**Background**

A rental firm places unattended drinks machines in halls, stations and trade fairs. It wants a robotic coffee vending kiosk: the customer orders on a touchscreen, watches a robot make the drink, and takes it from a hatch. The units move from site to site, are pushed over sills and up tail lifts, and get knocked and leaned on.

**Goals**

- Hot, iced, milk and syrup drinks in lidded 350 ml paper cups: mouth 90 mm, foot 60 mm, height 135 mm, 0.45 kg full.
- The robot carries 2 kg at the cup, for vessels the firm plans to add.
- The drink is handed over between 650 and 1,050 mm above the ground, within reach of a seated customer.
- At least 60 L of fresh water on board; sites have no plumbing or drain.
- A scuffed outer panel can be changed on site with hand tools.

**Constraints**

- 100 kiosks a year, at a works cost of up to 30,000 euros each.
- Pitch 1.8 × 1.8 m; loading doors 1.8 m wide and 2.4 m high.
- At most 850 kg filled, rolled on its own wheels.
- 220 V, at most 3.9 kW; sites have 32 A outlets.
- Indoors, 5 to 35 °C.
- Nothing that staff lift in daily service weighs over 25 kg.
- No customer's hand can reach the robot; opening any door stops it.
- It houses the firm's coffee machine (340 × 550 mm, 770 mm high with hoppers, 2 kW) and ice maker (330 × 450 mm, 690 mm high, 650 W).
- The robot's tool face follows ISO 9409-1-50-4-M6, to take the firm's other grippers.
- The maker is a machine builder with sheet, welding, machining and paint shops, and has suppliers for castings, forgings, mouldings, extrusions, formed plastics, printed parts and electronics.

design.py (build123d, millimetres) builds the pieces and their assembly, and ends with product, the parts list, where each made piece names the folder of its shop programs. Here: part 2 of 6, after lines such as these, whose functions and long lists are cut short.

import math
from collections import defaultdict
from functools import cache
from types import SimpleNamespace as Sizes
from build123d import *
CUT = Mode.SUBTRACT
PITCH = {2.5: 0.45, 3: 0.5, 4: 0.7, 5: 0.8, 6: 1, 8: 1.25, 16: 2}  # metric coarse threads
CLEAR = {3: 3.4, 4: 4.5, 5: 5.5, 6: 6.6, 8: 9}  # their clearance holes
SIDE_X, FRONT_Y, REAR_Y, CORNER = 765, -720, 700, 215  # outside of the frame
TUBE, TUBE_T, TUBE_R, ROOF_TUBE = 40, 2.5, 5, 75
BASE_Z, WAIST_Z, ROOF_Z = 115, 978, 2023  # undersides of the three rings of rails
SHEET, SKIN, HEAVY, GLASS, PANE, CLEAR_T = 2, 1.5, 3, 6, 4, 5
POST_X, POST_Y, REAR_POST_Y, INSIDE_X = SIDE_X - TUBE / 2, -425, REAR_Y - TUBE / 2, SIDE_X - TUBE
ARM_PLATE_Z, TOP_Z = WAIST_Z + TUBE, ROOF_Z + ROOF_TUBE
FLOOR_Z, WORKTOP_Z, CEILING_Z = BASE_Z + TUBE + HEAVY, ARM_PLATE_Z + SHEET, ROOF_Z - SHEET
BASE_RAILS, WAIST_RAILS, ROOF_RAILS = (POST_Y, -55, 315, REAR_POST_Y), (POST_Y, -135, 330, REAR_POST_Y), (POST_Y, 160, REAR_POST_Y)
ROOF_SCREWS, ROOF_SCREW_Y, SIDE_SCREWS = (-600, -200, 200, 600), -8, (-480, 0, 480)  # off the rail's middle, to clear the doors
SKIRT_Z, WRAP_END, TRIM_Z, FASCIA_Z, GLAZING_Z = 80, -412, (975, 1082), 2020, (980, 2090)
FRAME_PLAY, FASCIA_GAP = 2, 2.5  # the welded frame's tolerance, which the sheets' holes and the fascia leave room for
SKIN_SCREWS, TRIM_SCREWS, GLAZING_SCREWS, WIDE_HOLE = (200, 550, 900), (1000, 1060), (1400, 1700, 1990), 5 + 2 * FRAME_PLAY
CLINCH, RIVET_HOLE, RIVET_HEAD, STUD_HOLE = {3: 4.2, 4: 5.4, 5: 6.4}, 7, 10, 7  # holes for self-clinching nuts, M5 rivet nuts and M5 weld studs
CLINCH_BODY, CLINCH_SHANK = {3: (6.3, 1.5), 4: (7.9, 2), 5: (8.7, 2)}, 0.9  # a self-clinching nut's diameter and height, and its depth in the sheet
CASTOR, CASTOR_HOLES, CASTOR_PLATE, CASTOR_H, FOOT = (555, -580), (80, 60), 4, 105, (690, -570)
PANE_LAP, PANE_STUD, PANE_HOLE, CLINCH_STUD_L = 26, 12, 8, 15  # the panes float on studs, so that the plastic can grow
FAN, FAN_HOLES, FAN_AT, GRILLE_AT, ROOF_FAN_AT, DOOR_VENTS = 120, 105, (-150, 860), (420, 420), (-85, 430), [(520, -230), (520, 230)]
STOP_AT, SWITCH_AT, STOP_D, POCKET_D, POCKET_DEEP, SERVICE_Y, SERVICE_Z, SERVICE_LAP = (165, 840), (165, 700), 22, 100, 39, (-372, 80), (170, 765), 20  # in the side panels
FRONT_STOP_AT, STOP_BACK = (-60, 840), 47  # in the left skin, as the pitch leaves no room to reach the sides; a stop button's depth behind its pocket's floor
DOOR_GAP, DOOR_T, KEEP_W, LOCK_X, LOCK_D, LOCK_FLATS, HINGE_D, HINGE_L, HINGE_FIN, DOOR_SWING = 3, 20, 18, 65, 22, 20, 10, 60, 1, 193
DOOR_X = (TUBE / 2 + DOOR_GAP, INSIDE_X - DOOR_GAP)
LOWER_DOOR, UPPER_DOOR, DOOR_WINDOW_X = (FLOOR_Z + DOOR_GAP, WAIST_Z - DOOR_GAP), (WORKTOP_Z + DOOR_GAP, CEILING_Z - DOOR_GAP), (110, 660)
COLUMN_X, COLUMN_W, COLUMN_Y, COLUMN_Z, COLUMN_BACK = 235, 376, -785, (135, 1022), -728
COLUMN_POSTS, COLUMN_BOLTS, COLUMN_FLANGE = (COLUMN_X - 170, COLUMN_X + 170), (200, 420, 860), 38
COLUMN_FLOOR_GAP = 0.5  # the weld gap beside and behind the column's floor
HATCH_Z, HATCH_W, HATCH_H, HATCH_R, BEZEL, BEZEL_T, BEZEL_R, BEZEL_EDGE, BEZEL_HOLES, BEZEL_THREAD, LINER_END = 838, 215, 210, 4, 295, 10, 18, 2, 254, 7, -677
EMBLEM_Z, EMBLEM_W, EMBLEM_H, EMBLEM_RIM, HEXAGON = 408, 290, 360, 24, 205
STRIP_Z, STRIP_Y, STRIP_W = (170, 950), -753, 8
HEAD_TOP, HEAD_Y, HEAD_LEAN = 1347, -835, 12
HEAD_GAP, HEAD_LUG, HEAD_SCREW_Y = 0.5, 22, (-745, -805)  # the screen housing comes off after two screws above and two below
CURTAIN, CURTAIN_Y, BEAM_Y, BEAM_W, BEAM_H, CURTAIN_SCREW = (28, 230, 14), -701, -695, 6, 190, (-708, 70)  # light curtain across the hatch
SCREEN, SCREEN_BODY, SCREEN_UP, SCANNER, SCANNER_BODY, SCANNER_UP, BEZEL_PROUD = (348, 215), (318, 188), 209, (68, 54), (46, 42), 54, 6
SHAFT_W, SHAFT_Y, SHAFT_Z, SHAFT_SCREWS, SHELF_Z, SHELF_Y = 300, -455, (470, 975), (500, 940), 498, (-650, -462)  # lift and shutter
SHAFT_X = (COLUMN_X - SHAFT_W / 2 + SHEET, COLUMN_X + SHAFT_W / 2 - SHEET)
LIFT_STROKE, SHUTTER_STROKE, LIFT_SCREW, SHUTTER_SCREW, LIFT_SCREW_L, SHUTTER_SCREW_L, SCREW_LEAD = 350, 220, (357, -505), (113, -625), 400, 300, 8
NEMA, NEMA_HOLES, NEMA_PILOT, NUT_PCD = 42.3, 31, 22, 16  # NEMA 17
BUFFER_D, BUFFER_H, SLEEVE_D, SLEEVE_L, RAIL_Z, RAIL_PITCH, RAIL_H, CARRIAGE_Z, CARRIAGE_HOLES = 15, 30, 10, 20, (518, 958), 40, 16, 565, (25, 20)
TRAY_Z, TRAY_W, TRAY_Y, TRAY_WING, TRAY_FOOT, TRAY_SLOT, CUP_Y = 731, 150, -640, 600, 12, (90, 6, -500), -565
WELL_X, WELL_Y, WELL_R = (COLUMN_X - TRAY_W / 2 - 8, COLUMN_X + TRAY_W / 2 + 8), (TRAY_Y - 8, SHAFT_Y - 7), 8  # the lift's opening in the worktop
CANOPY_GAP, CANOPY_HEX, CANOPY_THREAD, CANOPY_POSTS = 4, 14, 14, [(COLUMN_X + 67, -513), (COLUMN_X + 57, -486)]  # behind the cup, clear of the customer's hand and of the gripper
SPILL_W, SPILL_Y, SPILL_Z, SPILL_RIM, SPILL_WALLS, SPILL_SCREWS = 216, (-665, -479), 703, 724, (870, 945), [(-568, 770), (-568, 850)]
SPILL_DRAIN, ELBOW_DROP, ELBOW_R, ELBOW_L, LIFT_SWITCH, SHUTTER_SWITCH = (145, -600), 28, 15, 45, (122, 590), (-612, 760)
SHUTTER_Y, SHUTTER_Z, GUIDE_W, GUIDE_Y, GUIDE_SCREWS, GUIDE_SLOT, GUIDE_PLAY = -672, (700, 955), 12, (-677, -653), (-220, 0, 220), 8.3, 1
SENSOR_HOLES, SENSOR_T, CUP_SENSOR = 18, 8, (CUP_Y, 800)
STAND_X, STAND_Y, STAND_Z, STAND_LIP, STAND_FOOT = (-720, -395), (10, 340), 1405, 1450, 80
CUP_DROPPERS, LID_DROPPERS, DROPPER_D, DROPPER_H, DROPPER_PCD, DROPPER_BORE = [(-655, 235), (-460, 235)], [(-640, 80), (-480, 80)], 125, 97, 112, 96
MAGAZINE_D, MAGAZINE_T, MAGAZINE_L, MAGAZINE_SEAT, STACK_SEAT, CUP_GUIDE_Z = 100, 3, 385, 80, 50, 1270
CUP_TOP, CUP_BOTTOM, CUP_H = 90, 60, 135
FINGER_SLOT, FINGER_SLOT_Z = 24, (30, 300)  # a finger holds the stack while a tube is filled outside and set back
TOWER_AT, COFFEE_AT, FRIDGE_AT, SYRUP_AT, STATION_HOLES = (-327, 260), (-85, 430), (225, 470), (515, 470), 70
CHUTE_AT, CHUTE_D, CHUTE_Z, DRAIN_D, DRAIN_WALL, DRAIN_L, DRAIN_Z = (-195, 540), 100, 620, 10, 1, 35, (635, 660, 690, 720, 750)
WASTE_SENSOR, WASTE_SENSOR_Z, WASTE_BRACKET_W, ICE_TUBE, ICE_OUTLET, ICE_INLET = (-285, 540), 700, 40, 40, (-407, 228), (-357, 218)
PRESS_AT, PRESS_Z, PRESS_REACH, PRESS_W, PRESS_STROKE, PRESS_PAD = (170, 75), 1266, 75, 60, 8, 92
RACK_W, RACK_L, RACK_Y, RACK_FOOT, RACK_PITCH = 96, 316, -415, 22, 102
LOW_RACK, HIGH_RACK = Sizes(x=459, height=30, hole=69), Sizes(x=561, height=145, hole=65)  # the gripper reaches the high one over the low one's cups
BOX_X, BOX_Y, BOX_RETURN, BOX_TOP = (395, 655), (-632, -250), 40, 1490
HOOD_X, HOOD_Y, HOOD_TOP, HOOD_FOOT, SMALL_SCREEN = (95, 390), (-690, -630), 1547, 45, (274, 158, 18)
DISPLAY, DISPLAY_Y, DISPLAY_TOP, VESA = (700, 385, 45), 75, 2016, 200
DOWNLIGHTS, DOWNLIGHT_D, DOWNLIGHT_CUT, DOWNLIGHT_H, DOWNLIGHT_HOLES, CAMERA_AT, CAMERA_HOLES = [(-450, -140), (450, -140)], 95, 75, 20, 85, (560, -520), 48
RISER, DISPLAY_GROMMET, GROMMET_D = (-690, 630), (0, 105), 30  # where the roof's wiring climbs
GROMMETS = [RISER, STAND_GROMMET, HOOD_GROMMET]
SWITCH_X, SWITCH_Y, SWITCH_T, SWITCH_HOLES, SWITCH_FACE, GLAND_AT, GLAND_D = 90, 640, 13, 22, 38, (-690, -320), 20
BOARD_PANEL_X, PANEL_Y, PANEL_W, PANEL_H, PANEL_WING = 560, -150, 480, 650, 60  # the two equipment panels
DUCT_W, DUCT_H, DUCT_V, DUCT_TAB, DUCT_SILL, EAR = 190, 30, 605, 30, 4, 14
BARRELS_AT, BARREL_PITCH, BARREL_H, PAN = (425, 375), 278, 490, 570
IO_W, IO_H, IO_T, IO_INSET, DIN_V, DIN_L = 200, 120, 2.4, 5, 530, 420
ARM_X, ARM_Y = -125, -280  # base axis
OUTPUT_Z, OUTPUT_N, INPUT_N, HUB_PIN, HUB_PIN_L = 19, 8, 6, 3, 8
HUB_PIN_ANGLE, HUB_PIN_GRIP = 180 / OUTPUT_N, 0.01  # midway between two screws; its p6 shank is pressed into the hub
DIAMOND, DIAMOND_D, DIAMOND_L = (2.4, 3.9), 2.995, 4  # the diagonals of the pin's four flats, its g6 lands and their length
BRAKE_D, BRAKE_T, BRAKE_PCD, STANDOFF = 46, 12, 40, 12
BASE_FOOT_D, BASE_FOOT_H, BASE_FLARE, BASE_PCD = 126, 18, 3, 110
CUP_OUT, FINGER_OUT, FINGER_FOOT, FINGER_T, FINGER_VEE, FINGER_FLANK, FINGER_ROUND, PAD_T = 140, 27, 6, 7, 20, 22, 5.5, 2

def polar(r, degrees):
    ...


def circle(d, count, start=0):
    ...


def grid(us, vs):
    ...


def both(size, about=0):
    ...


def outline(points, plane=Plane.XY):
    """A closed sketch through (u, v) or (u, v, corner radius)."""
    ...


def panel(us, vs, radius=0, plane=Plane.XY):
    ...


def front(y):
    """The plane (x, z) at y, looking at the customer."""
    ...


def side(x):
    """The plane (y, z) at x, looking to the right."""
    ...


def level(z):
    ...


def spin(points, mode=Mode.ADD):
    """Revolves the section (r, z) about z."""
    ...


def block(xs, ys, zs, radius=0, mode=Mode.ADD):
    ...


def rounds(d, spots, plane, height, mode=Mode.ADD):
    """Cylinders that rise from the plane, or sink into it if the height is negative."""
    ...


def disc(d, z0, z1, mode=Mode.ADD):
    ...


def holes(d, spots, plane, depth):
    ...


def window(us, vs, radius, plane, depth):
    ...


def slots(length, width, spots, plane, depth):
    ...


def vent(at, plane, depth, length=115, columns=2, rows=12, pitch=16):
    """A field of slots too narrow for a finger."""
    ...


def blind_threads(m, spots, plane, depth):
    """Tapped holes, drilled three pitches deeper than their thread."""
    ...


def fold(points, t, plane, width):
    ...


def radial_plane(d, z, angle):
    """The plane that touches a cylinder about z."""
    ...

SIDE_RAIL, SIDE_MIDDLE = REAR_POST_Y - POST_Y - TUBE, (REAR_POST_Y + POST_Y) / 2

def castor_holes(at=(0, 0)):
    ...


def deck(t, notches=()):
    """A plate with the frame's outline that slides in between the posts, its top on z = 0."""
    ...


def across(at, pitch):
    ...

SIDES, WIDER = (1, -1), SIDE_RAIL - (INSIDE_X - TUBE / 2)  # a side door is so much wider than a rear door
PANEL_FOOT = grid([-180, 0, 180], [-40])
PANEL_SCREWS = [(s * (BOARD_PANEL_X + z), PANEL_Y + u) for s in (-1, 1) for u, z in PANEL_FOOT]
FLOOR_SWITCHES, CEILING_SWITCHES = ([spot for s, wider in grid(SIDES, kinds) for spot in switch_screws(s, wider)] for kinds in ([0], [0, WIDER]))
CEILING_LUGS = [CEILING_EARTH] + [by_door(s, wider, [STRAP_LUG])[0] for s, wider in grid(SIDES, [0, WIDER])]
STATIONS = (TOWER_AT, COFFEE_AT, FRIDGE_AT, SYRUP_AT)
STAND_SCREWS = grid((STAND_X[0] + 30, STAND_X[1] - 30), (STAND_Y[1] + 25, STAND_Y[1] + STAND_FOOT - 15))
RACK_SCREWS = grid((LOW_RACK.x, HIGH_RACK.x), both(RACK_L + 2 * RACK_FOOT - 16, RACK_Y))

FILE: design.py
HOOD_SCREWS = grid((HOOD_X[0] + HOOD_FOOT - 14, HOOD_X[1] - HOOD_FOOT + 14), both(24, sum(HOOD_Y) / 2))
PRESS_SCREWS = across((PRESS_AT[0], PRESS_AT[1] + PRESS_REACH + 28), 36)
DOWNLIGHT_SCREWS = [spot for at in DOWNLIGHTS for spot in across(at, DOWNLIGHT_HOLES)]
FAN_SCREWS, ROOF_FAN_SCREWS = (grid(both(FAN_HOLES, u), both(FAN_HOLES, v)) for u, v in (FAN_AT, ROOF_FAN_AT))
ROOF_SPOTS = grid(ROOF_SCREWS, [y + ROOF_SCREW_Y for y in ROOF_RAILS])
FAN_SLOTS = {"length": 90, "columns": 1, "rows": 9, "pitch": 11}
HANGER_SCREWS = [spot for x in both(VESA) for spot in across((x, DISPLAY_Y + 26), 36)]


def make_floor():
    with BuildPart() as floor:
        deck(HEAVY, [(x, FRONT_Y + TUBE / 2) for x in COLUMN_POSTS])
        holes(CLINCH[5], PANEL_SCREWS, level(0), HEAVY)
        holes(CLINCH[4], FLOOR_SWITCHES, level(0), HEAVY)
        holes(GLAND_D + 0.4, [GLAND_AT], level(0), HEAVY)
    return floor.part


def make_worktop():
    with BuildPart() as top:
        deck(SHEET)
        window(WELL_X, WELL_Y, WELL_R, level(0), SHEET)
        holes(BASE_FOOT_D + 2, [(ARM_X, ARM_Y)], level(0), SHEET)
        holes(CHUTE_D - 4, [CHUTE_AT], level(0), SHEET)
        holes(GROMMET_D, GROMMETS, level(0), SHEET)
        holes(45, STATIONS, level(0), SHEET)
        holes(ICE_TUBE + 2, [ICE_INLET], level(0), SHEET)
        holes(CLEAR[6], [spot for at in STATIONS for spot in across(at, STATION_HOLES)], level(0), SHEET)
        holes(CLINCH[5], STAND_SCREWS + PRESS_SCREWS, level(0), SHEET)
        holes(CLINCH[4], RACK_SCREWS + HOOD_SCREWS, level(0), SHEET)
    return top.part


def make_ceiling():
    with BuildPart() as ceiling:
        deck(SHEET)
        holes(WIDE_HOLE, ROOF_SPOTS, level(0), SHEET)
        holes(DOWNLIGHT_CUT, DOWNLIGHTS, level(0), SHEET)
        holes(CLEAR[3], DOWNLIGHT_SCREWS, level(0), SHEET)
        holes(CLEAR[4], across(CAMERA_AT, CAMERA_HOLES) + ROOF_FAN_SCREWS, level(0), SHEET)
        vent(ROOF_FAN_AT, level(0), SHEET, **FAN_SLOTS)
        holes(GROMMET_D, [CAMERA_AT], level(0), SHEET)
        holes(CLINCH[5], HANGER_SCREWS + CEILING_LUGS, level(0), SHEET)
        holes(CLINCH[4], CEILING_SWITCHES, level(0), SHEET)
        holes(GROMMET_D, [RISER, DISPLAY_GROMMET], level(0), SHEET)
    return ceiling.part


def make_roof():
    out = GLASS + FASCIA_GAP + SKIN
    with BuildPart() as roof:
        half = [(SIDE_X + out, FRONT_Y - out, CORNER + out), (SIDE_X + out, WRAP_END), (SIDE_X, WRAP_END), (SIDE_X, REAR_Y)]
        extrude(outline(half + [(-x, *rest) for x, *rest in half[::-1]]), SHEET, dir=(0, 0, 1))
        holes(WIDE_HOLE, ROOF_SPOTS, level(SHEET), SHEET)
        vent(ROOF_FAN_AT, level(SHEET), SHEET)
    return roof.part


# ---------------------------------------------------------------- skins, glazing and doors
def wrap(out, t, zs, screws=(), hole=0, left=None, right=None):
    """A band round the front corners, so far outside the frame; left or right: it wraps only that corner, and ends at this x."""
    x, y, r = SIDE_X + out, FRONT_Y - out, CORNER + out
    path = ([(x, WRAP_END), (x, y, r)] if left is None else [(left, y)]) + ([(-x, y, r), (-x, WRAP_END)] if right is None else [(right, y)])
    fold(path, t, level(zs[0]), zs[1] - zs[0])
    if screws:
        slots(hole + 2 * FRAME_PLAY, hole, grid([POST_Y], screws), side(x + t), 2 * (x + t))


def make_left_skin():
    with BuildPart() as skin:
        wrap(0, SKIN, (SKIRT_Z, WAIST_Z), SKIN_SCREWS, CLEAR[6], left=COLUMN_X - 0.5)
        window((COLUMN_POSTS[0] + TUBE / 2, COLUMN_X), (FLOOR_Z, WAIST_Z), 0, front(FRONT_Y - SKIN), SKIN)
        holes(CLEAR[6], grid(COLUMN_POSTS[:1], COLUMN_BOLTS), front(FRONT_Y - SKIN), SKIN)
        holes(POCKET_D + 0.5, [FRONT_STOP_AT], front(FRONT_Y - SKIN), SKIN)
    return skin.part


def make_right_skin():
    with BuildPart() as skin:
        wrap(0, SKIN, (SKIRT_Z, WAIST_Z), SKIN_SCREWS, CLEAR[6], right=COLUMN_X + 0.5)
        window((COLUMN_X, COLUMN_POSTS[1] - TUBE / 2), (FLOOR_Z, WAIST_Z), 0, front(FRONT_Y - SKIN), SKIN)
        holes(CLEAR[6], grid(COLUMN_POSTS[1:], COLUMN_BOLTS), front(FRONT_Y - SKIN), SKIN)
    return skin.part


def make_glazing():
    with BuildPart() as glazing:
        wrap(0, GLASS, GLAZING_Z, (*TRIM_SCREWS, *GLAZING_SCREWS), CLEAR[6])
    return glazing.part


def make_left_trim():
    with BuildPart() as trim:
        wrap(GLASS, SKIN, TRIM_Z, TRIM_SCREWS, CLEAR[5], left=COLUMN_X - COLUMN_W / 2)
    return trim.part


def make_right_trim():
    with BuildPart() as trim:
        wrap(GLASS, SKIN, TRIM_Z, TRIM_SCREWS, CLEAR[5], right=COLUMN_X + COLUMN_W / 2)
    return trim.part


def make_fascia():
    with BuildPart() as fascia:
        wrap(GLASS + FASCIA_GAP, SKIN, (FASCIA_Z, TOP_Z))
    return fascia.part


def lapped(span, lap):
    return span[0] - lap, span[1] + lap


SIDE_PANEL_SCREWS = grid([SIDE_MIDDLE + y for y in SIDE_SCREWS], (BASE_Z + TUBE / 2, WAIST_Z + TUBE / 2))
SERVICE_SCREWS = grid(lapped(SERVICE_Y, SERVICE_LAP / 2), lapped(SERVICE_Z, -60))


def make_side_panel():
    face = side(SHEET / 2)
    with BuildPart() as wall:
        extrude(panel((WRAP_END + 1, REAR_Y - TUBE_R), (SKIRT_Z, ARM_PLATE_Z), 0, face), -SHEET)
        window(SERVICE_Y, SERVICE_Z, 10, face, SHEET)
        vent(FAN_AT, face, SHEET, **FAN_SLOTS)
        vent(GRILLE_AT, face, SHEET)
        holes(CLINCH[5], SERVICE_SCREWS, face, SHEET)
        holes(WIDE_HOLE, SIDE_PANEL_SCREWS, face, SHEET)
        holes(CLEAR[4], FAN_SCREWS, face, SHEET)
        holes(POCKET_D + 0.5, [STOP_AT, SWITCH_AT], face, SHEET)
    return wall.part


def make_service_cover():  # over the electrical and the water panel
    with BuildPart() as cover:
        extrude(panel(lapped(SERVICE_Y, SERVICE_LAP), lapped(SERVICE_Z, SERVICE_LAP), 12, side(SHEET / 2)), -SHEET)
        holes(CLEAR[5], SERVICE_SCREWS, side(SHEET / 2), SHEET)
    return cover.part


def door_window(wider, lap=0):
    return lapped((DOOR_WINDOW_X[0] - wider, DOOR_WINDOW_X[1]), lap), lapped(both(UPPER_DOOR[1] - UPPER_DOOR[0] - 130), lap)


def pane_studs(wider):
    """Evenly round a door's window."""
    xs, zs = ([a + k * (b - a) / gaps for k in range(gaps + 1)] for (a, b), gaps in zip(door_window(wider, PANE_STUD), (3 if wider else 2, 3)))
    return grid((xs[0], xs[-1]), zs) + grid(xs[1:-1], (zs[0], zs[-1]))


def door_pan(zs, wider=0):
    """A door with four folded edges, about its mid height."""
    x0, x1, half, inner, edge = DOOR_X[0] - wider, DOOR_X[1], (zs[1] - zs[0]) / 2, REAR_Y - DOOR_T, 2 * SKIN + 0.5
    fold([(x1, inner), (x1, REAR_Y), (x0, REAR_Y), (x0, inner)], SKIN, level(edge - half), 2 * (half - edge))
    fold([(inner, -half), (REAR_Y, -half), (REAR_Y, half), (inner, half)], SKIN, side(x0 + edge), x1 - x0 - 2 * edge)
    with BuildSketch(front(REAR_Y - SKIN)) as lock:  # two flats keep the barrel from turning
        with Locations((LOCK_X - wider, 0)):
            Circle(LOCK_D / 2 + 0.25)
            Rectangle(LOCK_FLATS + 0.5, 2 * LOCK_D, mode=Mode.INTERSECT)
    extrude(lock.sketch, -SKIN, mode=CUT)


def make_lower_door():
    with BuildPart() as door:
        door_pan(LOWER_DOOR)
        for at in DOOR_VENTS:  # the ice maker's warm air leaves here
            vent(at, front(REAR_Y - SKIN), SKIN, columns=3)
    return door.part


def glazed_door(wider):
    with BuildPart() as door:
        door_pan(UPPER_DOOR, wider)
        window(*door_window(wider), 20, front(REAR_Y - SKIN), SKIN)
        holes(5, pane_studs(wider), front(REAR_Y - SKIN), SKIN)
    return door.part


def door_pane(wider):
    with BuildPart() as pane:
        extrude(panel(*door_window(wider, PANE_LAP), 10, front(REAR_Y - SKIN)), PANE)
        holes(PANE_HOLE, pane_studs(wider), front(REAR_Y - SKIN - PANE), PANE)
    return pane.part


def make_upper_door():
    return glazed_door(0)


def make_door_pane():
    return door_pane(0)


def make_side_door():  # opens onto spouts, drip trays, magazines, racks and lift
    return glazed_door(WIDER)


def make_side_pane():
    return door_pane(WIDER)


DOOR_EDGE, POST_EDGE = Vector(DOOR_X[1] - 2 * SKIN, REAR_Y - 2 * SKIN), Vector(INSIDE_X + TUBE_R, REAR_Y - TUBE_R)


def hinge_axis():
    """The hinge stands on its fins over the groove between the rounded edges of door and post."""
    out, between = HINGE_D / 2 + HINGE_FIN, POST_EDGE - DOOR_EDGE
    a, b, c = 2 * SKIN + out, TUBE_R + out, between.length
    return tuple(DOOR_EDGE + between.normalized().rotate(Axis.Z, math.degrees(math.acos((a * a + c * c - b * b) / (2 * a * c)))) * a)[:2]


def make_door_keep():
    with BuildPart() as keep:
        block((TUBE / 2, TUBE / 2 + KEEP_W), (REAR_Y - DOOR_T - HEAVY, REAR_Y - DOOR_T), both(100))
    return keep.part


# ---------------------------------------------------------------- ordering column
def lit_hexagon(across_flats, plane):
    return outline([(COLUMN_X + u, EMBLEM_Z + v, 6) for u, v in circle(across_flats / math.cos(math.pi / 6), 6, 30)], plane)


BEZEL_SCREWS = grid(both(BEZEL_HOLES, COLUMN_X), both(BEZEL_HOLES, HATCH_Z))
EMBLEM_STUDS = grid(both(EMBLEM_W - EMBLEM_RIM, COLUMN_X), both(EMBLEM_H - 3 * EMBLEM_RIM, EMBLEM_Z))


def make_column():
    (x0, x1), back, face = both(COLUMN_W, COLUMN_X), FRONT_Y - SKIN, front(COLUMN_Y)
    with BuildPart() as column:
        fold([(x0 + COLUMN_FLANGE, back), (x0, back), (x0, COLUMN_Y), (x1, COLUMN_Y), (x1, back), (x1 - COLUMN_FLANGE, back)], SHEET, level(COLUMN_Z[0]), COLUMN_Z[1] - COLUMN_Z[0])
        block((x0, x1), (COLUMN_BACK, back), (TRIM_Z[0] - 2, COLUMN_Z[1]), mode=CUT)  # room for glazing and trim
        window(both(HATCH_W, COLUMN_X), both(HATCH_H, HATCH_Z), SKIN, face, SHEET)
        window(both(EMBLEM_W - 2 * EMBLEM_RIM, COLUMN_X), both(EMBLEM_H - 2 * EMBLEM_RIM, EMBLEM_Z), 10, face, SHEET)
        window(both(STRIP_W, STRIP_Y), STRIP_Z, 3, side(x1), COLUMN_W)
        holes(CLEAR[3], BEZEL_SCREWS, face, SHEET)
        holes(STUD_HOLE, EMBLEM_STUDS, face, SHEET)
        holes(CLINCH[5], grid(COLUMN_POSTS, COLUMN_BOLTS), front(back - SHEET), SHEET)
    return column.part


def make_column_floor():  # shuts the column against hands and vermin; the slit along the skins drains it
    inset = SHEET + COLUMN_FLOOR_GAP
    with BuildPart() as floor:
        block(both(COLUMN_W - 2 * inset), (SHEET, FRONT_Y - SKIN - COLUMN_Y - inset), (0, SHEET), 2 * SHEET)
    return floor.part


SCREEN_FACE = Plane((COLUMN_X, HEAD_Y, COLUMN_Z[1]), x_dir=(1, 0, 0), z_dir=(0, *polar(1, 180 - HEAD_LEAN)))
SCREEN_SCREWS = grid(both(SCREEN[0] - 14), both(SCREEN[1] - 40))
SCANNER_SCREWS = grid(both(SCANNER[0] - 10), [0])
HEAD_SCREWS = [grid(both(COLUMN_W - 2 * SHEET - HEAD_LUG, COLUMN_X), [y]) for y in HEAD_SCREW_Y]


def head_outline(back):
    lean = (HEAD_TOP - COLUMN_Z[1]) * math.tan(math.radians(HEAD_LEAN))
    return [(COLUMN_BACK, HEAD_TOP), (HEAD_Y + lean, HEAD_TOP), (HEAD_Y, COLUMN_Z[1]), (back, COLUMN_Z[1])]


def make_screen_housing():
    with BuildPart() as housing:
        fold(head_outline(COLUMN_BACK - 25), SHEET, side(COLUMN_X - COLUMN_W / 2 + SHEET + HEAD_GAP), COLUMN_W - 2 * (SHEET + HEAD_GAP))
        for screws, z in zip(HEAD_SCREWS, (HEAD_TOP, COLUMN_Z[1] + SHEET)):
            holes(CLEAR[4], screws, level(z), SHEET)
        for (w, h), up, screws in ((SCREEN_BODY, SCREEN_UP, SCREEN_SCREWS), (SCANNER_BODY, SCANNER_UP, SCANNER_SCREWS)):
            window(both(w + 1), both(h + 1, up), 2, SCREEN_FACE, SHEET)
            holes(CLEAR[3], [(u, v + up) for u, v in screws], SCREEN_FACE, SHEET)
    return housing.part


def make_screen_cheek():
    corners = head_outline(COLUMN_BACK)
    with BuildPart() as cheek:
        extrude(outline([corners[0], (*corners[1], 2 * SHEET), (*corners[2], 2 * SHEET), corners[3]], side(0)), SHEET, dir=(1, 0, 0))
    return cheek.part


def make_screen_lug():  # welded to its cheek on the side away from the housing
    with BuildPart() as lug:
        block(both(HEAD_LUG), both(HEAD_LUG), (0, SHEET))
        holes(CLINCH[4], [(0, 0)], level(SHEET), SHEET)
    return lug.part


def make_hatch_bezel():
    with BuildPart() as bezel:
        block(both(BEZEL), both(BEZEL), (0, BEZEL_T), BEZEL_R)
        chamfer(bezel.edges().group_by(Axis.Z)[-1], BEZEL_EDGE)
        window(both(HATCH_W), both(HATCH_H), HATCH_R, level(BEZEL_T), BEZEL_T)
        blind_threads(3, grid(both(BEZEL_HOLES), both(BEZEL_HOLES)), Plane(under(0)), BEZEL_THREAD)
    return bezel.part


def make_hatch_liner():
    x, z = HATCH_W / 2, HATCH_H / 2
    with BuildPart() as liner:
        fold([(x, -0.1), (x, -z), (-x, -z), (-x, -0.1)], SKIN, front(LINER_END), LINER_END - COLUMN_Y - SHEET)
        window(both(BEAM_W, BEAM_Y), both(BEAM_H), 2, side(x + SKIN), HATCH_W + 2 * SKIN)
        holes(CLEAR[3], [(CURTAIN_SCREW[0], -CURTAIN_SCREW[1])], side(x + SKIN), HATCH_W + 2 * SKIN)
    return liner.part


def make_emblem_panel():
    face = front(COLUMN_Y - SHEET)
    with BuildPart() as plate:
        extrude(panel(both(EMBLEM_W, COLUMN_X), both(EMBLEM_H, EMBLEM_Z), 12, face), -SHEET)
        extrude(lit_hexagon(HEXAGON - 16, face), SHEET, dir=(0, 1, 0), mode=CUT)
    return plate.part


def make_emblem_diffuser():
    with BuildPart() as diffuser:
        extrude(lit_hexagon(HEXAGON, front(COLUMN_Y - SHEET)), PANE, dir=(0, -1, 0))
    return diffuser.part


# ---------------------------------------------------------------- cup lift and shutter
NUT_Z = SHELF_Z + BUFFER_H  # underside of each slide's foot at its lower stop
WEB_Y, GUIDE_Z, GUIDE_SCREW_Y = SHAFT_Y - RAIL_H, (SHAFT_Z[0] + SHAFT_Z[1]) / 2 - 2.5, GUIDE_Y[1] - 6
RAIL_HOLES = list(range(RAIL_Z[0] + 12, RAIL_Z[1], RAIL_PITCH))
SHELF_SCREWS = grid((SHELF_Y[0] + 40, SHELF_Y[1] - 30), [SHELF_Z - 16])
CARRIAGE_SCREWS = grid(both(CARRIAGE_HOLES[0], COLUMN_X), both(CARRIAGE_HOLES[1], CARRIAGE_Z))
SHUTTER_SCREWS = grid([SHUTTER_SCREW[0]], (SHUTTER_Z[0] + 12, SHUTTER_Z[0] + 30))
LIFT_BUFFER, SHUTTER_BUFFER = (LIFT_SCREW[0], LIFT_SCREW[1] - 30), (SHUTTER_SCREW[0], SHUTTER_SCREW[1] + 30)
LIFT_STOP, SHUTTER_STOP = (LIFT_SCREW[0] - 27, TRAY_WING + LIFT_STROKE + SLEEVE_D / 2), (SHUTTER_BUFFER[1], NUT_Z + SHUTTER_STROKE + SHEET + SLEEVE_D / 2)
LIFT_SENSORS, SHUTTER_SENSORS = grid([LIFT_SCREW[0]], (NUT_Z + 10, TRAY_WING + LIFT_STROKE - 8)), grid([SHUTTER_SCREW[1] - 6], (NUT_Z, NUT_Z + SHUTTER_STROKE))
SPILL_X, ELBOW_Z = both(SPILL_W, COLUMN_X), SPILL_Z + SKIN - ELBOW_DROP
LIFT_SWITCH_SCREWS, SHUTTER_SWITCH_SCREWS = (grid([u], both(SWITCH_HOLES, z)) for u, z in (LIFT_SWITCH, SHUTTER_SWITCH))
LIFT_SWITCH_LEAD, SHUTTER_SWITCH_LEAD = (LIFT_SWITCH[0] + 15, LIFT_SWITCH[1]), (SHUTTER_SWITCH[0] - 15, SHUTTER_SWITCH[1])


def sensor_screws(sensors):
    return [spot for at in sensors for spot in across(at, SENSOR_HOLES)]


def make_lift_shaft():
    (x0, x1), y, rear, left = SHAFT_X, FRONT_Y + TUBE + SHEET, front(SHAFT_Y), side(SHAFT_X[0])
    with BuildPart() as shaft:
        fold([(x0 - TUBE, y - SHEET), (x0, y - SHEET), (x0, SHAFT_Y), (x1, SHAFT_Y), (x1, y - SHEET), (x1 + TUBE, y - SHEET)], SHEET, level(SHAFT_Z[0]), SHAFT_Z[1] - SHAFT_Z[0])
        holes(CLEAR[5], grid(COLUMN_POSTS, (*SHAFT_SCREWS, COLUMN_BOLTS[-1])), front(y - SHEET), SHEET)
        holes(CLEAR[4], SHELF_SCREWS + SPILL_SCREWS + grid([GUIDE_SCREW_Y], [GUIDE_Z + z for z in GUIDE_SCREWS]), side(x1 + SHEET), SHAFT_W)
        holes(CLINCH[3], grid([COLUMN_X], RAIL_HOLES[::2]), rear, SHEET)
        holes(CLEAR[5], [LIFT_STOP], rear, SHEET)
        holes(CLEAR[5], [SHUTTER_STOP], left, SHEET)
        holes(CLINCH[4], LIFT_SWITCH_SCREWS, rear, SHEET)
        holes(6, [LIFT_SWITCH_LEAD], rear, SHEET)
        holes(6, [SHUTTER_SWITCH_LEAD], side(x1 + SHEET), SHEET)
        holes(GROMMET_D, [(SPILL_DRAIN[0], ELBOW_Z)], rear, SHEET)
        for plane, sensors in ((rear, LIFT_SENSORS), (left, SHUTTER_SENSORS), (side(x1 + SHEET), [CUP_SENSOR])):
            holes(CLINCH[3], sensor_screws(sensors), plane, SHEET)
            holes(6, sensors, plane, SHEET)
    return shaft.part


def nema_holes(at):
    return grid(both(NEMA_HOLES, at[0]), both(NEMA_HOLES, at[1]))


def nut_holes(at):
    return [(at[0] + u, at[1] + v) for u, v in circle(NUT_PCD, 4, 45)]


def make_motor_shelf():
    (x0, x1), top = SHAFT_X, level(SHELF_Z)
    with BuildPart() as shelf:
        fold([(x1, SHELF_Z - 26), (x1, SHELF_Z), (x0, SHELF_Z), (x0, SHELF_Z - 26)], SHEET, front(SHELF_Y[1]), SHELF_Y[1] - SHELF_Y[0])
        holes(NEMA_PILOT + 0.4, [LIFT_SCREW, SHUTTER_SCREW], top, SHEET)
        holes(CLEAR[3], nema_holes(LIFT_SCREW) + nema_holes(SHUTTER_SCREW), top, SHEET)
        holes(CLINCH[4], [LIFT_BUFFER, SHUTTER_BUFFER], top, SHEET)
        holes(CLINCH[4], SHELF_SCREWS, side(x1), x1 - x0)
    return shelf.part


def make_lift_tray():
    (x0, x1), wing = both(TRAY_W, COLUMN_X), LIFT_SCREW[0] + 17
    with BuildPart() as tray:
        fold([(LIFT_BUFFER[1] - 10, NUT_Z), (WEB_Y, NUT_Z), (WEB_Y, TRAY_Z), (TRAY_Y, TRAY_Z)], HEAVY, side(x0), wing - x0)
        block((x1, wing), (TRAY_Y, WEB_Y), (TRAY_WING, TRAY_Z), mode=CUT)
        block((x0, LIFT_SCREW[0] - TRAY_FOOT), (TRAY_Y, WEB_Y), (NUT_Z, NUT_Z + TRAY_FOOT), mode=CUT)  # the foot passes beside the spill pan
        slots(*TRAY_SLOT[:2], [(COLUMN_X, TRAY_SLOT[2])], level(TRAY_Z), HEAVY)  # keeps a spill off the rail
        holes(CLEAR[3], CARRIAGE_SCREWS, front(WEB_Y - HEAVY), HEAVY)
        holes(CLEAR[3], nut_holes(LIFT_SCREW), level(NUT_Z + HEAVY), HEAVY)
        holes(9, [LIFT_SCREW], level(NUT_Z + HEAVY), HEAVY)
        holes(5, CANOPY_POSTS, level(TRAY_Z), HEAVY)
    return tray.part


CANOPY_Z = WORKTOP_Z - HEAVY


def make_lift_canopy():
    """Rides over the cup, and shuts the way from the hatch to the arm while the lift is down."""
    with BuildPart() as canopy:
        block(lapped(WELL_X, -CANOPY_GAP), lapped(WELL_Y, -CANOPY_GAP), (CANOPY_Z, WORKTOP_Z), WELL_R - CANOPY_GAP)
        holes(WIDE_HOLE, CANOPY_POSTS, level(WORKTOP_Z), HEAVY)  # by these it is centred in the worktop's opening
    return canopy.part


def make_canopy_post():
    with BuildPart() as post:
        hexagon(CANOPY_HEX, TRAY_Z, CANOPY_Z)
        for end in (level(CANOPY_Z), Plane(under(TRAY_Z))):
            blind_threads(5, [(0, 0)], end, CANOPY_THREAD)
    return post.part

def make_spill_pan():
    """Lies under the tray, and walls the hatch off from both screws."""
    # Its four corners are welded shut after folding; they are drawn open
    (x0, x1), (y0, y1), edge = SPILL_X, SPILL_Y, 2 * SKIN + 0.5
    with BuildPart() as pan:
        fold([(x0, SPILL_WALLS[0]), (x0, SPILL_Z), (x1, SPILL_Z), (x1, SPILL_WALLS[1])], SKIN, front(y1 - edge), y1 - y0 - 2 * edge)
        fold([(y0, SPILL_RIM), (y0, SPILL_Z), (y1, SPILL_Z), (y1, SPILL_RIM)], SKIN, side(x0 + edge), SPILL_W - 2 * edge)
        holes(CLEAR[4], SPILL_SCREWS, side(x1), SPILL_W)
        holes(CLINCH[4], SHUTTER_SWITCH_SCREWS, side(x1), SKIN)
        holes(10, [CUP_SENSOR], side(x1), SKIN)
        holes(DRAIN_D, [SPILL_DRAIN], level(SPILL_Z + SKIN), SKIN)
    return pan.part


def make_cup_mat():
    with BuildPart() as mat:
        disc(CUP_TOP, 0, PAD_T)
    return mat.part


def make_shutter():
    with BuildPart() as shutter:
        block(lapped(SHAFT_X, GUIDE_SLOT - GUIDE_W - GUIDE_PLAY), (SHUTTER_Y, SHUTTER_Y + PANE), SHUTTER_Z)
        holes(CLEAR[4], SHUTTER_SCREWS, front(SHUTTER_Y), PANE)
    return shutter.part


def make_shutter_rib():
    with BuildPart() as rib:
        block(both(SHAFT_W - 36), (-HEAVY, 0), both(6))
    return rib.part


def make_shutter_bracket():
    top, back = NUT_Z + SHUTTER_STROKE + SHEET, SHUTTER_Y + PANE
    with BuildPart() as bracket:
        fold([(SHUTTER_BUFFER[1] + 10, top), (back, top), (back, SHUTTER_Z[0] + 3)], SHEET, side(SHUTTER_SCREW[0] - 12), 24)
        holes(CLINCH[4], SHUTTER_SCREWS, front(back), SHEET)
        holes(CLEAR[3], nut_holes(SHUTTER_SCREW), level(top), SHEET)
        holes(9, [SHUTTER_SCREW], level(top), SHEET)
    return bracket.part


def guide_section():
    near, far, root = SHUTTER_Y - GUIDE_PLAY / 2, SHUTTER_Y + PANE + GUIDE_PLAY / 2, GUIDE_W - GUIDE_SLOT
    return [(0, GUIDE_Y[0]), (GUIDE_W, GUIDE_Y[0]), (GUIDE_W, near), (root, near), (root, far), (GUIDE_W, far), (GUIDE_W, GUIDE_Y[1]), (0, GUIDE_Y[1])]


GUIDE_L = SHAFT_Z[1] - SHAFT_Z[0] - 15


def make_shutter_guide():
    with BuildPart() as guide:
        extrude(outline(guide_section()), GUIDE_L / 2, both=True)
        holes(4, grid([GUIDE_SCREW_Y], GUIDE_SCREWS), side(GUIDE_W), GUIDE_W)
    return guide.part


# ---------------------------------------------------------------- stations
def dropper_screws():
    return [(x + u, y + v) for x, y in CUP_DROPPERS + LID_DROPPERS for u, v in circle(DROPPER_PCD, 2, 90)]


def make_dispenser_stand():
    (y0, y1), shelf = STAND_Y, level(STAND_Z)
    with BuildPart() as stand:
        fold([(y0, STAND_LIP), (y0, STAND_Z - HEAVY), (y1, STAND_Z - HEAVY), (y1, WORKTOP_Z), (y1 + STAND_FOOT, WORKTOP_Z)], HEAVY, side(STAND_X[0]), STAND_X[1] - STAND_X[0])
        holes(DROPPER_BORE, CUP_DROPPERS + LID_DROPPERS, shelf, HEAVY)
        holes(CLEAR[4], dropper_screws(), shelf, HEAVY)
        holes(CLEAR[5], STAND_SCREWS, level(WORKTOP_Z + HEAVY), HEAVY)
    return stand.part


def make_stand_cheek():
    (y0, y1), foot = STAND_Y, WORKTOP_Z + 2 * HEAVY
    with BuildPart() as cheek:
        extrude(outline([(y0, STAND_LIP), (y0, STAND_Z - HEAVY, 2 * HEAVY), (y1 - 90, STAND_Z - 60, 40), (y1 - 90, WORKTOP_Z), (y1 + STAND_FOOT, WORKTOP_Z),
                         (y1 + STAND_FOOT, foot), (y1 + HEAVY, STAND_Z), (y1 + HEAVY, STAND_LIP, 10)], side(0)), HEAVY, dir=(1, 0, 0))
    return cheek.part


def make_cup_guide():  # leads a falling cup into the fingers
    with BuildPart() as tube:
        disc(DROPPER_BORE + 2 * SHEET, CUP_GUIDE_Z, STAND_Z - HEAVY)
        disc(DROPPER_BORE, CUP_GUIDE_Z, STAND_Z - HEAVY, CUT)
    return tube.part


def finger_slot():
    with BuildSketch(radial_plane(MAGAZINE_D, sum(FINGER_SLOT_Z) / 2, 180)) as slot:
        SlotOverall(FINGER_SLOT_Z[1] - FINGER_SLOT_Z[0], FINGER_SLOT)
    return slot.sketch


def make_magazine_tube():
    with BuildPart() as tube:
        disc(MAGAZINE_D, 0, MAGAZINE_L)
        disc(MAGAZINE_D - 2 * MAGAZINE_T, 0, MAGAZINE_L, CUT)
        extrude(finger_slot(), -2 * MAGAZINE_T, mode=CUT)
    return tube.part


SPIGOT_Y = CHUTE_AT[1] - CHUTE_D / 2 + 5


def make_grounds_chute():
    with BuildPart() as tube:
        disc(CHUTE_D, CHUTE_Z, ARM_PLATE_Z)
        disc(CHUTE_D - 2 * SHEET, CHUTE_Z, ARM_PLATE_Z, CUT)
        holes(DRAIN_D, grid([0], DRAIN_Z), front(-CHUTE_D / 2), 2 * SHEET)
    return tube.part


def make_drain_spigot():  # the drain hoses end on the chute, so that the bin slides out
    with BuildPart() as tube:
        disc(DRAIN_D, 0, DRAIN_L)
        disc(DRAIN_D - 2 * DRAIN_WALL, 0, DRAIN_L, CUT)
    return tube.part


WASTE_SCREWS = across(WASTE_SENSOR, SENSOR_HOLES)


def make_sensor_bracket():  # holds the level sensor over the waste bin
    (x, y), top = WASTE_SENSOR, level(WASTE_SENSOR_Z + SHEET)
    with BuildPart() as bracket:
        block((x - 20, CHUTE_AT[0] - CHUTE_D / 4), both(WASTE_BRACKET_W, y), (WASTE_SENSOR_Z, WASTE_SENSOR_Z + SHEET), 4)
        holes(CHUTE_D, [CHUTE_AT], top, SHEET)
        holes(CLINCH[3], WASTE_SCREWS, top, SHEET)
        holes(6, [WASTE_SENSOR], top, SHEET)
    return bracket.part


def make_press_bracket():
    x, y = PRESS_AT
    with BuildPart() as bracket:
        fold([(y - 25, PRESS_Z - HEAVY), (y + PRESS_REACH, PRESS_Z - HEAVY), (y + PRESS_REACH, WORKTOP_Z), (y + PRESS_REACH + 45, WORKTOP_Z)], HEAVY, side(x - PRESS_W / 2), PRESS_W)
        holes(12, [PRESS_AT], level(PRESS_Z), HEAVY)
        holes(CLEAR[5], PRESS_SCREWS, level(WORKTOP_Z + HEAVY), HEAVY)
    return bracket.part


PRESS_BUSH, PRESS_HUB, PRESS_H, PRESS_WIRE, PRESS_SPRING_D = 15, 8, 20, 1.2, 17
PRESS_SPRING_L = PRESS_BUSH - HEAVY + PRESS_STROKE + PRESS_HUB


def press_pad_section():
    r = PRESS_PAD / 2
    return [(tap_core(6), 0), (6.5, 0), (7, -0.5), (7, -PRESS_HUB), (r - 1, -PRESS_HUB), (r, -PRESS_HUB - 1), (r, 1 - PRESS_H), (r - 1, -PRESS_H), (tap_core(6), -PRESS_H)]


def tap_core(m):
    return (m - PITCH[m]) / 2


def make_press_pad():
    with BuildPart() as pad:
        spin(press_pad_section())
        disc(6, 0, -PRESS_H, CUT)
    return pad.part


def make_press_spring():
    with BuildPart() as spring:
        disc(PRESS_SPRING_D, 0, PRESS_SPRING_L)
        disc(PRESS_SPRING_D - 2 * PRESS_WIRE, 0, PRESS_SPRING_L, CUT)
    return spring.part


def rack_places(kind):
    return grid([kind.x], [RACK_Y + k * RACK_PITCH for k in (-1, 0, 1)])


def drink_rack(kind):
    (y0, y1), top = both(RACK_L, RACK_Y), WORKTOP_Z + kind.height - SHEET
    with BuildPart() as rack:
        fold([(y0 - RACK_FOOT, WORKTOP_Z), (y0 + SHEET, WORKTOP_Z), (y0 + SHEET, top), (y1 - SHEET, top), (y1 - SHEET, WORKTOP_Z), (y1 + RACK_FOOT, WORKTOP_Z)], SHEET, side(kind.x - RACK_W / 2), RACK_W)
        holes(kind.hole, rack_places(kind), level(top + SHEET), SHEET)
        holes(CLEAR[4], RACK_SCREWS, level(WORKTOP_Z + SHEET), SHEET)
    return rack.part


def make_low_rack():
    return drink_rack(LOW_RACK)


def make_high_rack():
    return drink_rack(HIGH_RACK)


def make_clear_box():
    (x0, x1), (y0, y1) = BOX_X, BOX_Y
    with BuildPart() as box:
        fold([(x0, y0 + BOX_RETURN), (x0, y0), (x1, y0), (x1, y1)], CLEAR_T, level(WORKTOP_Z), BOX_TOP - CLEAR_T - WORKTOP_Z)
    return box.part


def make_clear_box_lid():
    with BuildPart() as lid:
        block(BOX_X, BOX_Y, (BOX_TOP - CLEAR_T, BOX_TOP), 2 * CLEAR_T)
    return lid.part


HOOD_AT, SMALL_SCREEN_PITCH = (sum(HOOD_X) / 2, sum(HOOD_Y) / 2), 180
SMALL_SCREEN_SCREWS = across(HOOD_AT, SMALL_SCREEN_PITCH)


def make_lift_hood():
    x0, x1 = HOOD_X
    with BuildPart() as hood:
        fold([(x1 - HOOD_FOOT, WORKTOP_Z), (x1, WORKTOP_Z), (x1, HOOD_TOP), (x0, HOOD_TOP), (x0, WORKTOP_Z), (x0 + HOOD_FOOT, WORKTOP_Z)], CLEAR_T, front(HOOD_Y[1]), HOOD_Y[1] - HOOD_Y[0])
        holes(5.5, HOOD_SCREWS, level(WORKTOP_Z + CLEAR_T), CLEAR_T)
        holes(5.5, SMALL_SCREEN_SCREWS, level(HOOD_TOP), CLEAR_T)
    return hood.part


VESA_Z = both(VESA, DISPLAY_TOP - DISPLAY[1] / 2)


def make_display_hanger():  # VESA 200
    with BuildPart() as hanger:
        fold([(DISPLAY_Y + 40, CEILING_Z), (DISPLAY_Y, CEILING_Z), (DISPLAY_Y, VESA_Z[0] - 20)], HEAVY, side(-30), 60)
        holes(CLEAR[5], across((0, DISPLAY_Y + 26), 36), level(CEILING_Z), HEAVY)
        holes(CLEAR[6], grid([0], VESA_Z), front(DISPLAY_Y), HEAVY)
    return hanger.part


# ---------------------------------------------------------------- equipment panels and pans
# name: place on the panel, and width, height and depth
ELECTRICS = {"Arm power supply": ((-117, 400), (225, 124, 41)), "Control power supply": ((117, 400), (215, 115, 30)), "Arm controller": ((-120, 245), (200, 120, 55)),
             "Computer": ((-130, 90), (150, 120, 45)), "Router": ((60, 90), (100, 80, 28))}
PLUMBING = {"Transfer tank": ((-90, 420), (230, 240, 110)), "Water pump": ((130, 360), (90, 160, 80)), "Barrel valves": ((0, 200), (200, 60, 55))}
SWITCHGEAR = {"Leakage breaker": (170, 36), "Terminal blocks": (75, 120), "Fuse block": (-13, 50), "Contactor": (-60, 36), "Safety relay": (-160, 67.5)}  # place along the rail, and width
IO_AT, EARTH_AT = (110, 245), (200, 90)
IO_ROWS = (("supply", "lift loop", "shutter loop", "lift motor", "shutter motor", "bus", "lift low", "lift high", "shutter low", "shutter high", "dropper 1", "dropper 2", "dropper 3", "dropper 4", "waste level"),
           ("rinse valve", "water pump", "milk pump", "left downlight", "right downlight", "left strip", "right strip", "emblem lamp", "violet lamp", "left fan", "right fan", "tank level", "ice tower", "valves"))
IO_PLUGS = {name: (12 * (k - 7), v) for v, row in zip(both(IO_H - 28), IO_ROWS) for k, name in enumerate(row)}
DUCT_SCREWS, DIN_SCREWS = across((0, DUCT_V - DUCT_TAB + 12), DUCT_W - 40), across((0, DIN_V), DIN_L - 20)
DUCT_WINDOW = both(DUCT_W - 4), (DUCT_V + DUCT_SILL, DUCT_V + DUCT_SILL + DUCT_H)
IO_HOLES = grid(both(IO_W - 2 * IO_INSET), both(IO_H - 2 * IO_INSET))
IO_STANDOFFS = [(IO_AT[0] + u, IO_AT[1] + v) for u, v in IO_HOLES]


def case_holes(size, at=(0, 0)):
    """In the ears below and above a unit."""
    return list(zip(both(size[0] - 30, at[0]), both(size[1] + EAR, at[1])))


def unit_screws(units):
    return [spot for at, size in units.values() for spot in case_holes(size, at)]


def equipment_panel(units):
    """A wall with two wings and a foot; its face is z = 0, and y is up."""
    x, edge = PANEL_W / 2, 2 * SHEET + 0.5
    fold([(x, -PANEL_WING), (x, 0), (-x, 0), (-x, -PANEL_WING)], SHEET, front(PANEL_H), PANEL_H - edge)
    fold([(PANEL_H, 0), (0, 0), (0, -PANEL_WING)], SHEET, side(edge - x), PANEL_W - 2 * edge)
    holes(CLEAR[5], PANEL_FOOT, front(0), SHEET)
    holes(CLEAR[5], DUCT_SCREWS, level(0), SHEET)
    window(*DUCT_WINDOW, 6, level(0), SHEET)
    holes(CLINCH[4], unit_screws(units), level(0), SHEET)


def make_electrical_panel():
    with BuildPart() as wall:
        equipment_panel(ELECTRICS)
        holes(CLINCH[4], DIN_SCREWS, level(0), SHEET)
        holes(CLINCH[3], IO_STANDOFFS, level(0), SHEET)
        holes(CLINCH[5], [EARTH_AT], level(0), SHEET)
    return wall.part


def make_water_panel():
    with BuildPart() as wall:
        equipment_panel(PLUMBING)
    return wall.part


def make_io_board():
    with BuildPart() as board:
        block(both(IO_W), both(IO_H), (0, IO_T))
        holes(3.2, IO_HOLES, level(IO_T), IO_T)
    return board.part


def make_cable_duct():
    """A trough between the two panels, its floor on z = 0."""
    x, y, edge = BOARD_PANEL_X - SHEET, DUCT_W / 2, 2 * SHEET + 0.5
    with BuildPart() as duct:
        fold([(-y, DUCT_H), (-y, -SHEET), (y, -SHEET), (y, DUCT_H)], SHEET, side(edge - x), 2 * (x - edge))
        fold([(x, -DUCT_TAB), (x, 0), (-x, 0), (-x, -DUCT_TAB)], SHEET, front(y - edge), 2 * (y - edge))
        holes(CLINCH[5], [(u, v - DUCT_V) for u, v in DUCT_SCREWS], side(x), 2 * x)
    return duct.part


def make_barrel_pan():
    # Its four corners are welded shut after folding; they are drawn open
    w, d, h, edge = PAN, PAN - 10, 30, 2 * SKIN + 0.5
    with BuildPart() as pan:
        fold([(-w / 2, h), (-w / 2, 0), (w / 2, 0), (w / 2, h)], SKIN, front(d / 2 - edge), d - 2 * edge)
        fold([(-d / 2, h), (-d / 2, 0), (d / 2, 0), (d / 2, h)], SKIN, side(edge - w / 2), w - 2 * edge)
    return pan.part


# ---------------------------------------------------------------- standard parts
HEADS = {"ISO4762": {2.5: (4.5, 2.5, 2), 3: (5.5, 3, 2.5), 4: (7, 4, 3), 5: (8.5, 5, 4), 6: (10, 6, 5), 8: (13, 8, 6)},
         "ISO7380": {3: (5.7, 1.65, 2), 4: (7.6, 2.2, 2.5), 5: (9.5, 2.75, 3)}, "ISO10642": {4: (8.96, 2.48, 2.5)}}
WASHER_T, CONTACT_T, NYLON_T, RIVET_THREAD = 0.6, 1.2, {4: 0.8, 5: 1}, (-5.5, -11)


def hexagon(across_flats, z0, z1, mode=Mode.ADD):
    extrude(outline(circle(across_flats / math.cos(math.pi / 6), 6), level(z0)), z1 - z0, mode=mode)


def screw(standard, m, length):
    d, h, key = HEADS[standard][m]
    head = {"ISO4762": [(m / 2, 0), (d / 2, 0), (d / 2, 0.9 * h), (0.45 * d, h), (0, h)], "ISO10642": [(m / 2, -h), (d / 2, 0), (0, 0)],
            "ISO7380": [(m / 2, 0), (d / 2, 0), (d / 2, 0.15 * h), (0.38 * d, 0.65 * h), (0.2 * d, h), (0, h)]}[standard]
    with BuildPart() as part:
        spin([(0, -length), (0.38 * m, -length), (m / 2, 0.12 * m - length), *head])
        hexagon(key, head[-1][1] - 0.55 * h, head[-1][1], CUT)
    return part.part


def set_screw(m, length):
    with BuildPart() as part:
        spin([(0, -length), (0.38 * m, -length), (m / 2, 0.12 * m - length), (m / 2, 0), (0, 0)])
        hexagon(m / 2, -0.8 * m, 0, CUT)
    return part.part


def dowel(d, length):
    with BuildPart() as pin:
        disc(d, 0, length)
        chamfer(pin.edges().filter_by(GeomType.CIRCLE), 0.5)
    return pin.part


def make_diamond_pin():
    """Its relieved end bears by two lands, on either side of y, and leaves room along x."""
    with BuildPart() as pin:
        add(dowel(HUB_PIN + HUB_PIN_GRIP, HUB_PIN_L))
        with BuildSketch() as head:
            Polygon(*((u * DIAMOND[0] / 2, v * DIAMOND[1] / 2) for u, v in ((1, 0), (0, 1), (-1, 0), (0, -1))))
            Circle(DIAMOND_D / 2, mode=Mode.INTERSECT)
        extrude(panel(both(2 * HUB_PIN), both(2 * HUB_PIN)) - head.sketch, DIAMOND_L, dir=(0, 0, 1), mode=CUT)
    return pin.part


def nut(m, across_flats, height):
    with BuildPart() as part:
        hexagon(across_flats, 0, height)
        disc(m, 0, height, CUT)
    return part.part


def clinch_nut(m):
    d, height = CLINCH_BODY[m]
    return turned([(m / 2, -CLINCH_SHANK), (CLINCH[m] / 2, -CLINCH_SHANK), (CLINCH[m] / 2, 0), (d / 2, 0), (d / 2, height), (m / 2, height)])


def make_rivet_nut():
    """As set: its neck has folded to a collar behind the wall."""
    r, head, (start, end) = RIVET_HOLE / 2, RIVET_HEAD / 2, RIVET_THREAD
    return turned([(2.8, 0), (head, 0), (r, r - head), (r, -TUBE_T), (4.7, -TUBE_T), (4.7, -TUBE_T - 1.3), (r, -TUBE_T - 1.3), (r, end), (2.5, end), (2.5, start), (2.8, start)])


def sleeve(bore, d, length):
    return turned([(bore / 2, 0), (d / 2, 0), (d / 2, length), (bore / 2, length)])


def make_toothed_washer():
    with BuildPart() as washer:
        extrude(outline([polar(5 - k % 2, 15 * k) for k in range(24)]), WASHER_T)
        disc(5.3, 0, WASHER_T, CUT)
    return washer.part


def make_clinch_stud():
    return turned([(0, 0), (2.5, 0), (2.5, CLINCH_STUD_L - 0.6), (1.9, CLINCH_STUD_L), (0, CLINCH_STUD_L)])


SPACER_L, SPACER_THREAD = SPILL_X[0] - SHAFT_X[0], 10


def make_pan_spacer():
    with BuildPart() as spacer:
        hexagon(7, 0, SPACER_L)
        disc(4, 0, SPACER_THREAD, CUT)
        disc(4, SPACER_L - SPACER_THREAD, SPACER_L, CUT)
    return spacer.part


def make_standoff():
    with BuildPart() as standoff:
        hexagon(5.5, 0, STANDOFF)
        disc(3, -6, 0)
        disc(3, STANDOFF - 6, STANDOFF, CUT)
    return standoff.part


# ---------------------------------------------------------------- bought parts of the cabinet
WHEEL_D, WHEEL_W, TRAIL, AXLE_D = 75, 38, 25, 12
AXLE = (TRAIL, WHEEL_D / 2 - CASTOR_H)
LOCK_L, CAM_T, FAN_T, STUD_L, STUD_FLANGE, LUG_T, LAMP_T, LIGHT_T = 20, 3, 25, 12, 1, 2, 14, 6
CAM_Z = -DOOR_T - HEAVY - 0.7  # from the door's face; the cam passes behind the keep with room for both coats


def turned(section):
    with BuildPart() as part:
        spin(section)
    return part.part


def slab(width, height, depth, radius=0):
    with BuildPart() as part:
        block(both(width), both(height), (0, depth), radius)
    return part.part


def make_castor_fork():
    with BuildPart() as fork:
        block(both(100), both(85), (-CASTOR_PLATE, 0), 8)
        holes(CLEAR[8], castor_holes(), level(0), CASTOR_PLATE)
        disc(62, -20, -CASTOR_PLATE)
        extrude(outline([(-20, -20), (20, -20), (TRAIL + 16, AXLE[1] - 12, 8), (TRAIL - 12, AXLE[1] - 12, 8)], front(0)), WHEEL_W / 2 + 4, both=True)
        block(both(2 * WHEEL_D), both(WHEEL_W + 1), (-CASTOR_H, -24), mode=CUT)
        rounds(AXLE_D, [AXLE], front(WHEEL_W / 2 + 4), WHEEL_W + 8)
    return fork.part


def make_castor_wheel():
    bore, half = AXLE_D / 2 + 0.05, WHEEL_W / 2
    return turned([(bore, -half), (WHEEL_D / 2, -half, 5), (WHEEL_D / 2, half, 5), (bore, half)])


def make_levelling_foot():
    with BuildPart() as foot:
        spin([(0, 0), (40, 0), (40, 5), (13, 20), (9, 26), (8, 26), (8, 135), (0, 135)])
        hexagon(24, 26, 35)
    return foot.part


def hinge_half(section, zs, edge):
    """With the fin that is welded to an edge of this radius."""
    with BuildPart() as half:
        spin(section)
        block(both(2 * HINGE_FIN + 1, HINGE_D / 2 + HINGE_FIN), both(2.6), zs)
        holes(2 * edge, [(HINGE_D / 2 + HINGE_FIN + edge, 0)], level(HINGE_L), 2 * HINGE_L)
    return half.part


def make_hinge_pin():
    r, half = HINGE_D / 2, HINGE_L / 2
    return hinge_half([(0, -half), (r, -half, 4), (r, 0), (3, 0), (3, 21), (2, 22), (0, 22)], (4.5 - half, -0.5), TUBE_R)


def make_hinge_barrel():
    r, half = HINGE_D / 2, HINGE_L / 2
    return hinge_half([(3.05, 0), (r, 0), (r, half, 4), (0, half), (0, 23), (3.05, 23)], (0.5, half - 4.5), 2 * SKIN)


def make_lock_barrel():
    with BuildPart() as lock:
        spin([(7, 4), (12, 4), (14, 2), (14, 0), (LOCK_D / 2, 0), (LOCK_D / 2, -LOCK_L), (7, -LOCK_L)])
        for x in both(LOCK_FLATS + 2):
            block(both(2, x), both(LOCK_D), (-LOCK_L, 0), mode=CUT)
    return lock.part


def make_lock_spindle():
    with BuildPart() as spindle:
        disc(13.9, CAM_Z, 0)
        block(both(8), both(8), (CAM_Z - CAM_T, 4), 1)
        disc(5, CAM_Z - CAM_T, CAM_Z + 9, CUT)
    return spindle.part


def make_lock_cam():
    with BuildPart() as cam:
        block((TUBE / 2 + 5 - LOCK_X, 10), both(18), (CAM_Z - CAM_T, CAM_Z), 6)
        window(both(8.06), both(8.06), 0, level(CAM_Z), CAM_T)
    return cam.part


def make_door_switch():
    with BuildPart() as switch:
        block(both(36), (-7, SWITCH_FACE), (0, SWITCH_T), 2)
        holes(CLEAR[4], across((0, 0), SWITCH_HOLES), level(SWITCH_T), SWITCH_T)
    return switch.part


def make_fan():
    with BuildPart() as fan:
        block(both(FAN), both(FAN), (0, FAN_T), 6)
        disc(FAN - 4, 0, FAN_T, CUT)
        rounds(4, grid(both(FAN_HOLES), both(FAN_HOLES)), level(0), 10, CUT)
        disc(42, 2, FAN_T)
        with Locations((0, 0, FAN_T - 1.5)):
            Box(FAN - 2, 5, 3)
            Box(5, FAN - 2, 3)
        with PolarLocations(37, 7):
            with Locations(Location((0, 0, 11), (35, 0, 0))):
                Box(36, 24, 1.2)
    return fan.part


def make_stop_button():
    with BuildPart() as button:
        spin([(0, 0), (14.75, 0), (14.75, 11), (9, 11), (9, 20), (20, 24), (20, 39, 7), (0, 39)])
        disc(STOP_D, -20, 0)
        block(both(15), both(15), (-STOP_BACK, -20))
    return button.part


MAIN_W, MAIN_DEEP, MAIN_NECK, MAIN_SHAFT, MAIN_SQUARE = 56, 60, 10, (-30, 25), 6


def make_main_switch():
    with BuildPart() as switch:
        block(both(MAIN_W), both(MAIN_W), (-HEAVY - MAIN_DEEP, -HEAVY), 4)
        disc(STOP_D, -HEAVY, MAIN_NECK)
        disc(9.1, MAIN_SHAFT[0], MAIN_NECK, CUT)
    return switch.part


def make_main_switch_shaft():
    with BuildPart() as shaft:
        disc(9, MAIN_SHAFT[0], MAIN_NECK + 1)
        block(both(MAIN_SQUARE), both(MAIN_SQUARE), (MAIN_NECK + 1, MAIN_SHAFT[1]))
    return shaft.part


def make_main_switch_knob():
    with BuildPart() as knob:
        disc(44, MAIN_NECK + 1, 18)
        block(both(44), both(12), (18, 34), 4)
        block(both(MAIN_SQUARE), both(MAIN_SQUARE), (MAIN_NECK + 1, MAIN_SHAFT[1]), mode=CUT)
        holes(7, [(13, 26)], front(-6), 12)  # for a padlock
    return knob.part


def make_key_switch():
    with BuildPart() as switch:
        spin([(0, 0), (14.75, 0), (14.75, 11, 2), (0, 11)])
        disc(STOP_D, -20, 0)
        block(both(15), both(15), (-47, -20))
        disc(12.1, -10, 11, CUT)
    return switch.part


def make_key():
    with BuildPart() as key:
        disc(12, -10, 12)
        extrude(panel(both(22), (11.5, 34), 5, front(0)), 1.25, both=True)
    return key.part


def make_stop_pocket():
    """Sinks a button or switch into a side panel or the left skin; its floor is on z = 0."""
    r, rim = POCKET_D / 2, POCKET_DEEP
    return turned([(STOP_D / 2 + 0.15, 0), (r - 10, 0), (r - 3, rim + SHEET), (r + 10, rim + SHEET), (r + 10, rim), (r, rim), (r, rim - SHEET), (r - 7, -HEAVY), (STOP_D / 2 + 0.15, -HEAVY)])


def make_cable_gland():
    with BuildPart() as gland:
        disc(GLAND_D, -10, 0)
        hexagon(25, 0, 6.5)
        spin([(0, 6.5), (12, 6.5), (12, 27, 6), (0, 27)])
        disc(12, -10, 27, CUT)
    return gland.part


def make_grommet(bore=24):
    r = GROMMET_D / 2
    return turned([(bore / 2, 2), (r + 2, 2), (r + 2, 0), (r, 0), (r, -SHEET), (r + 1.5, -SHEET), (r, -SHEET - 2), (bore / 2, -SHEET - 2)])
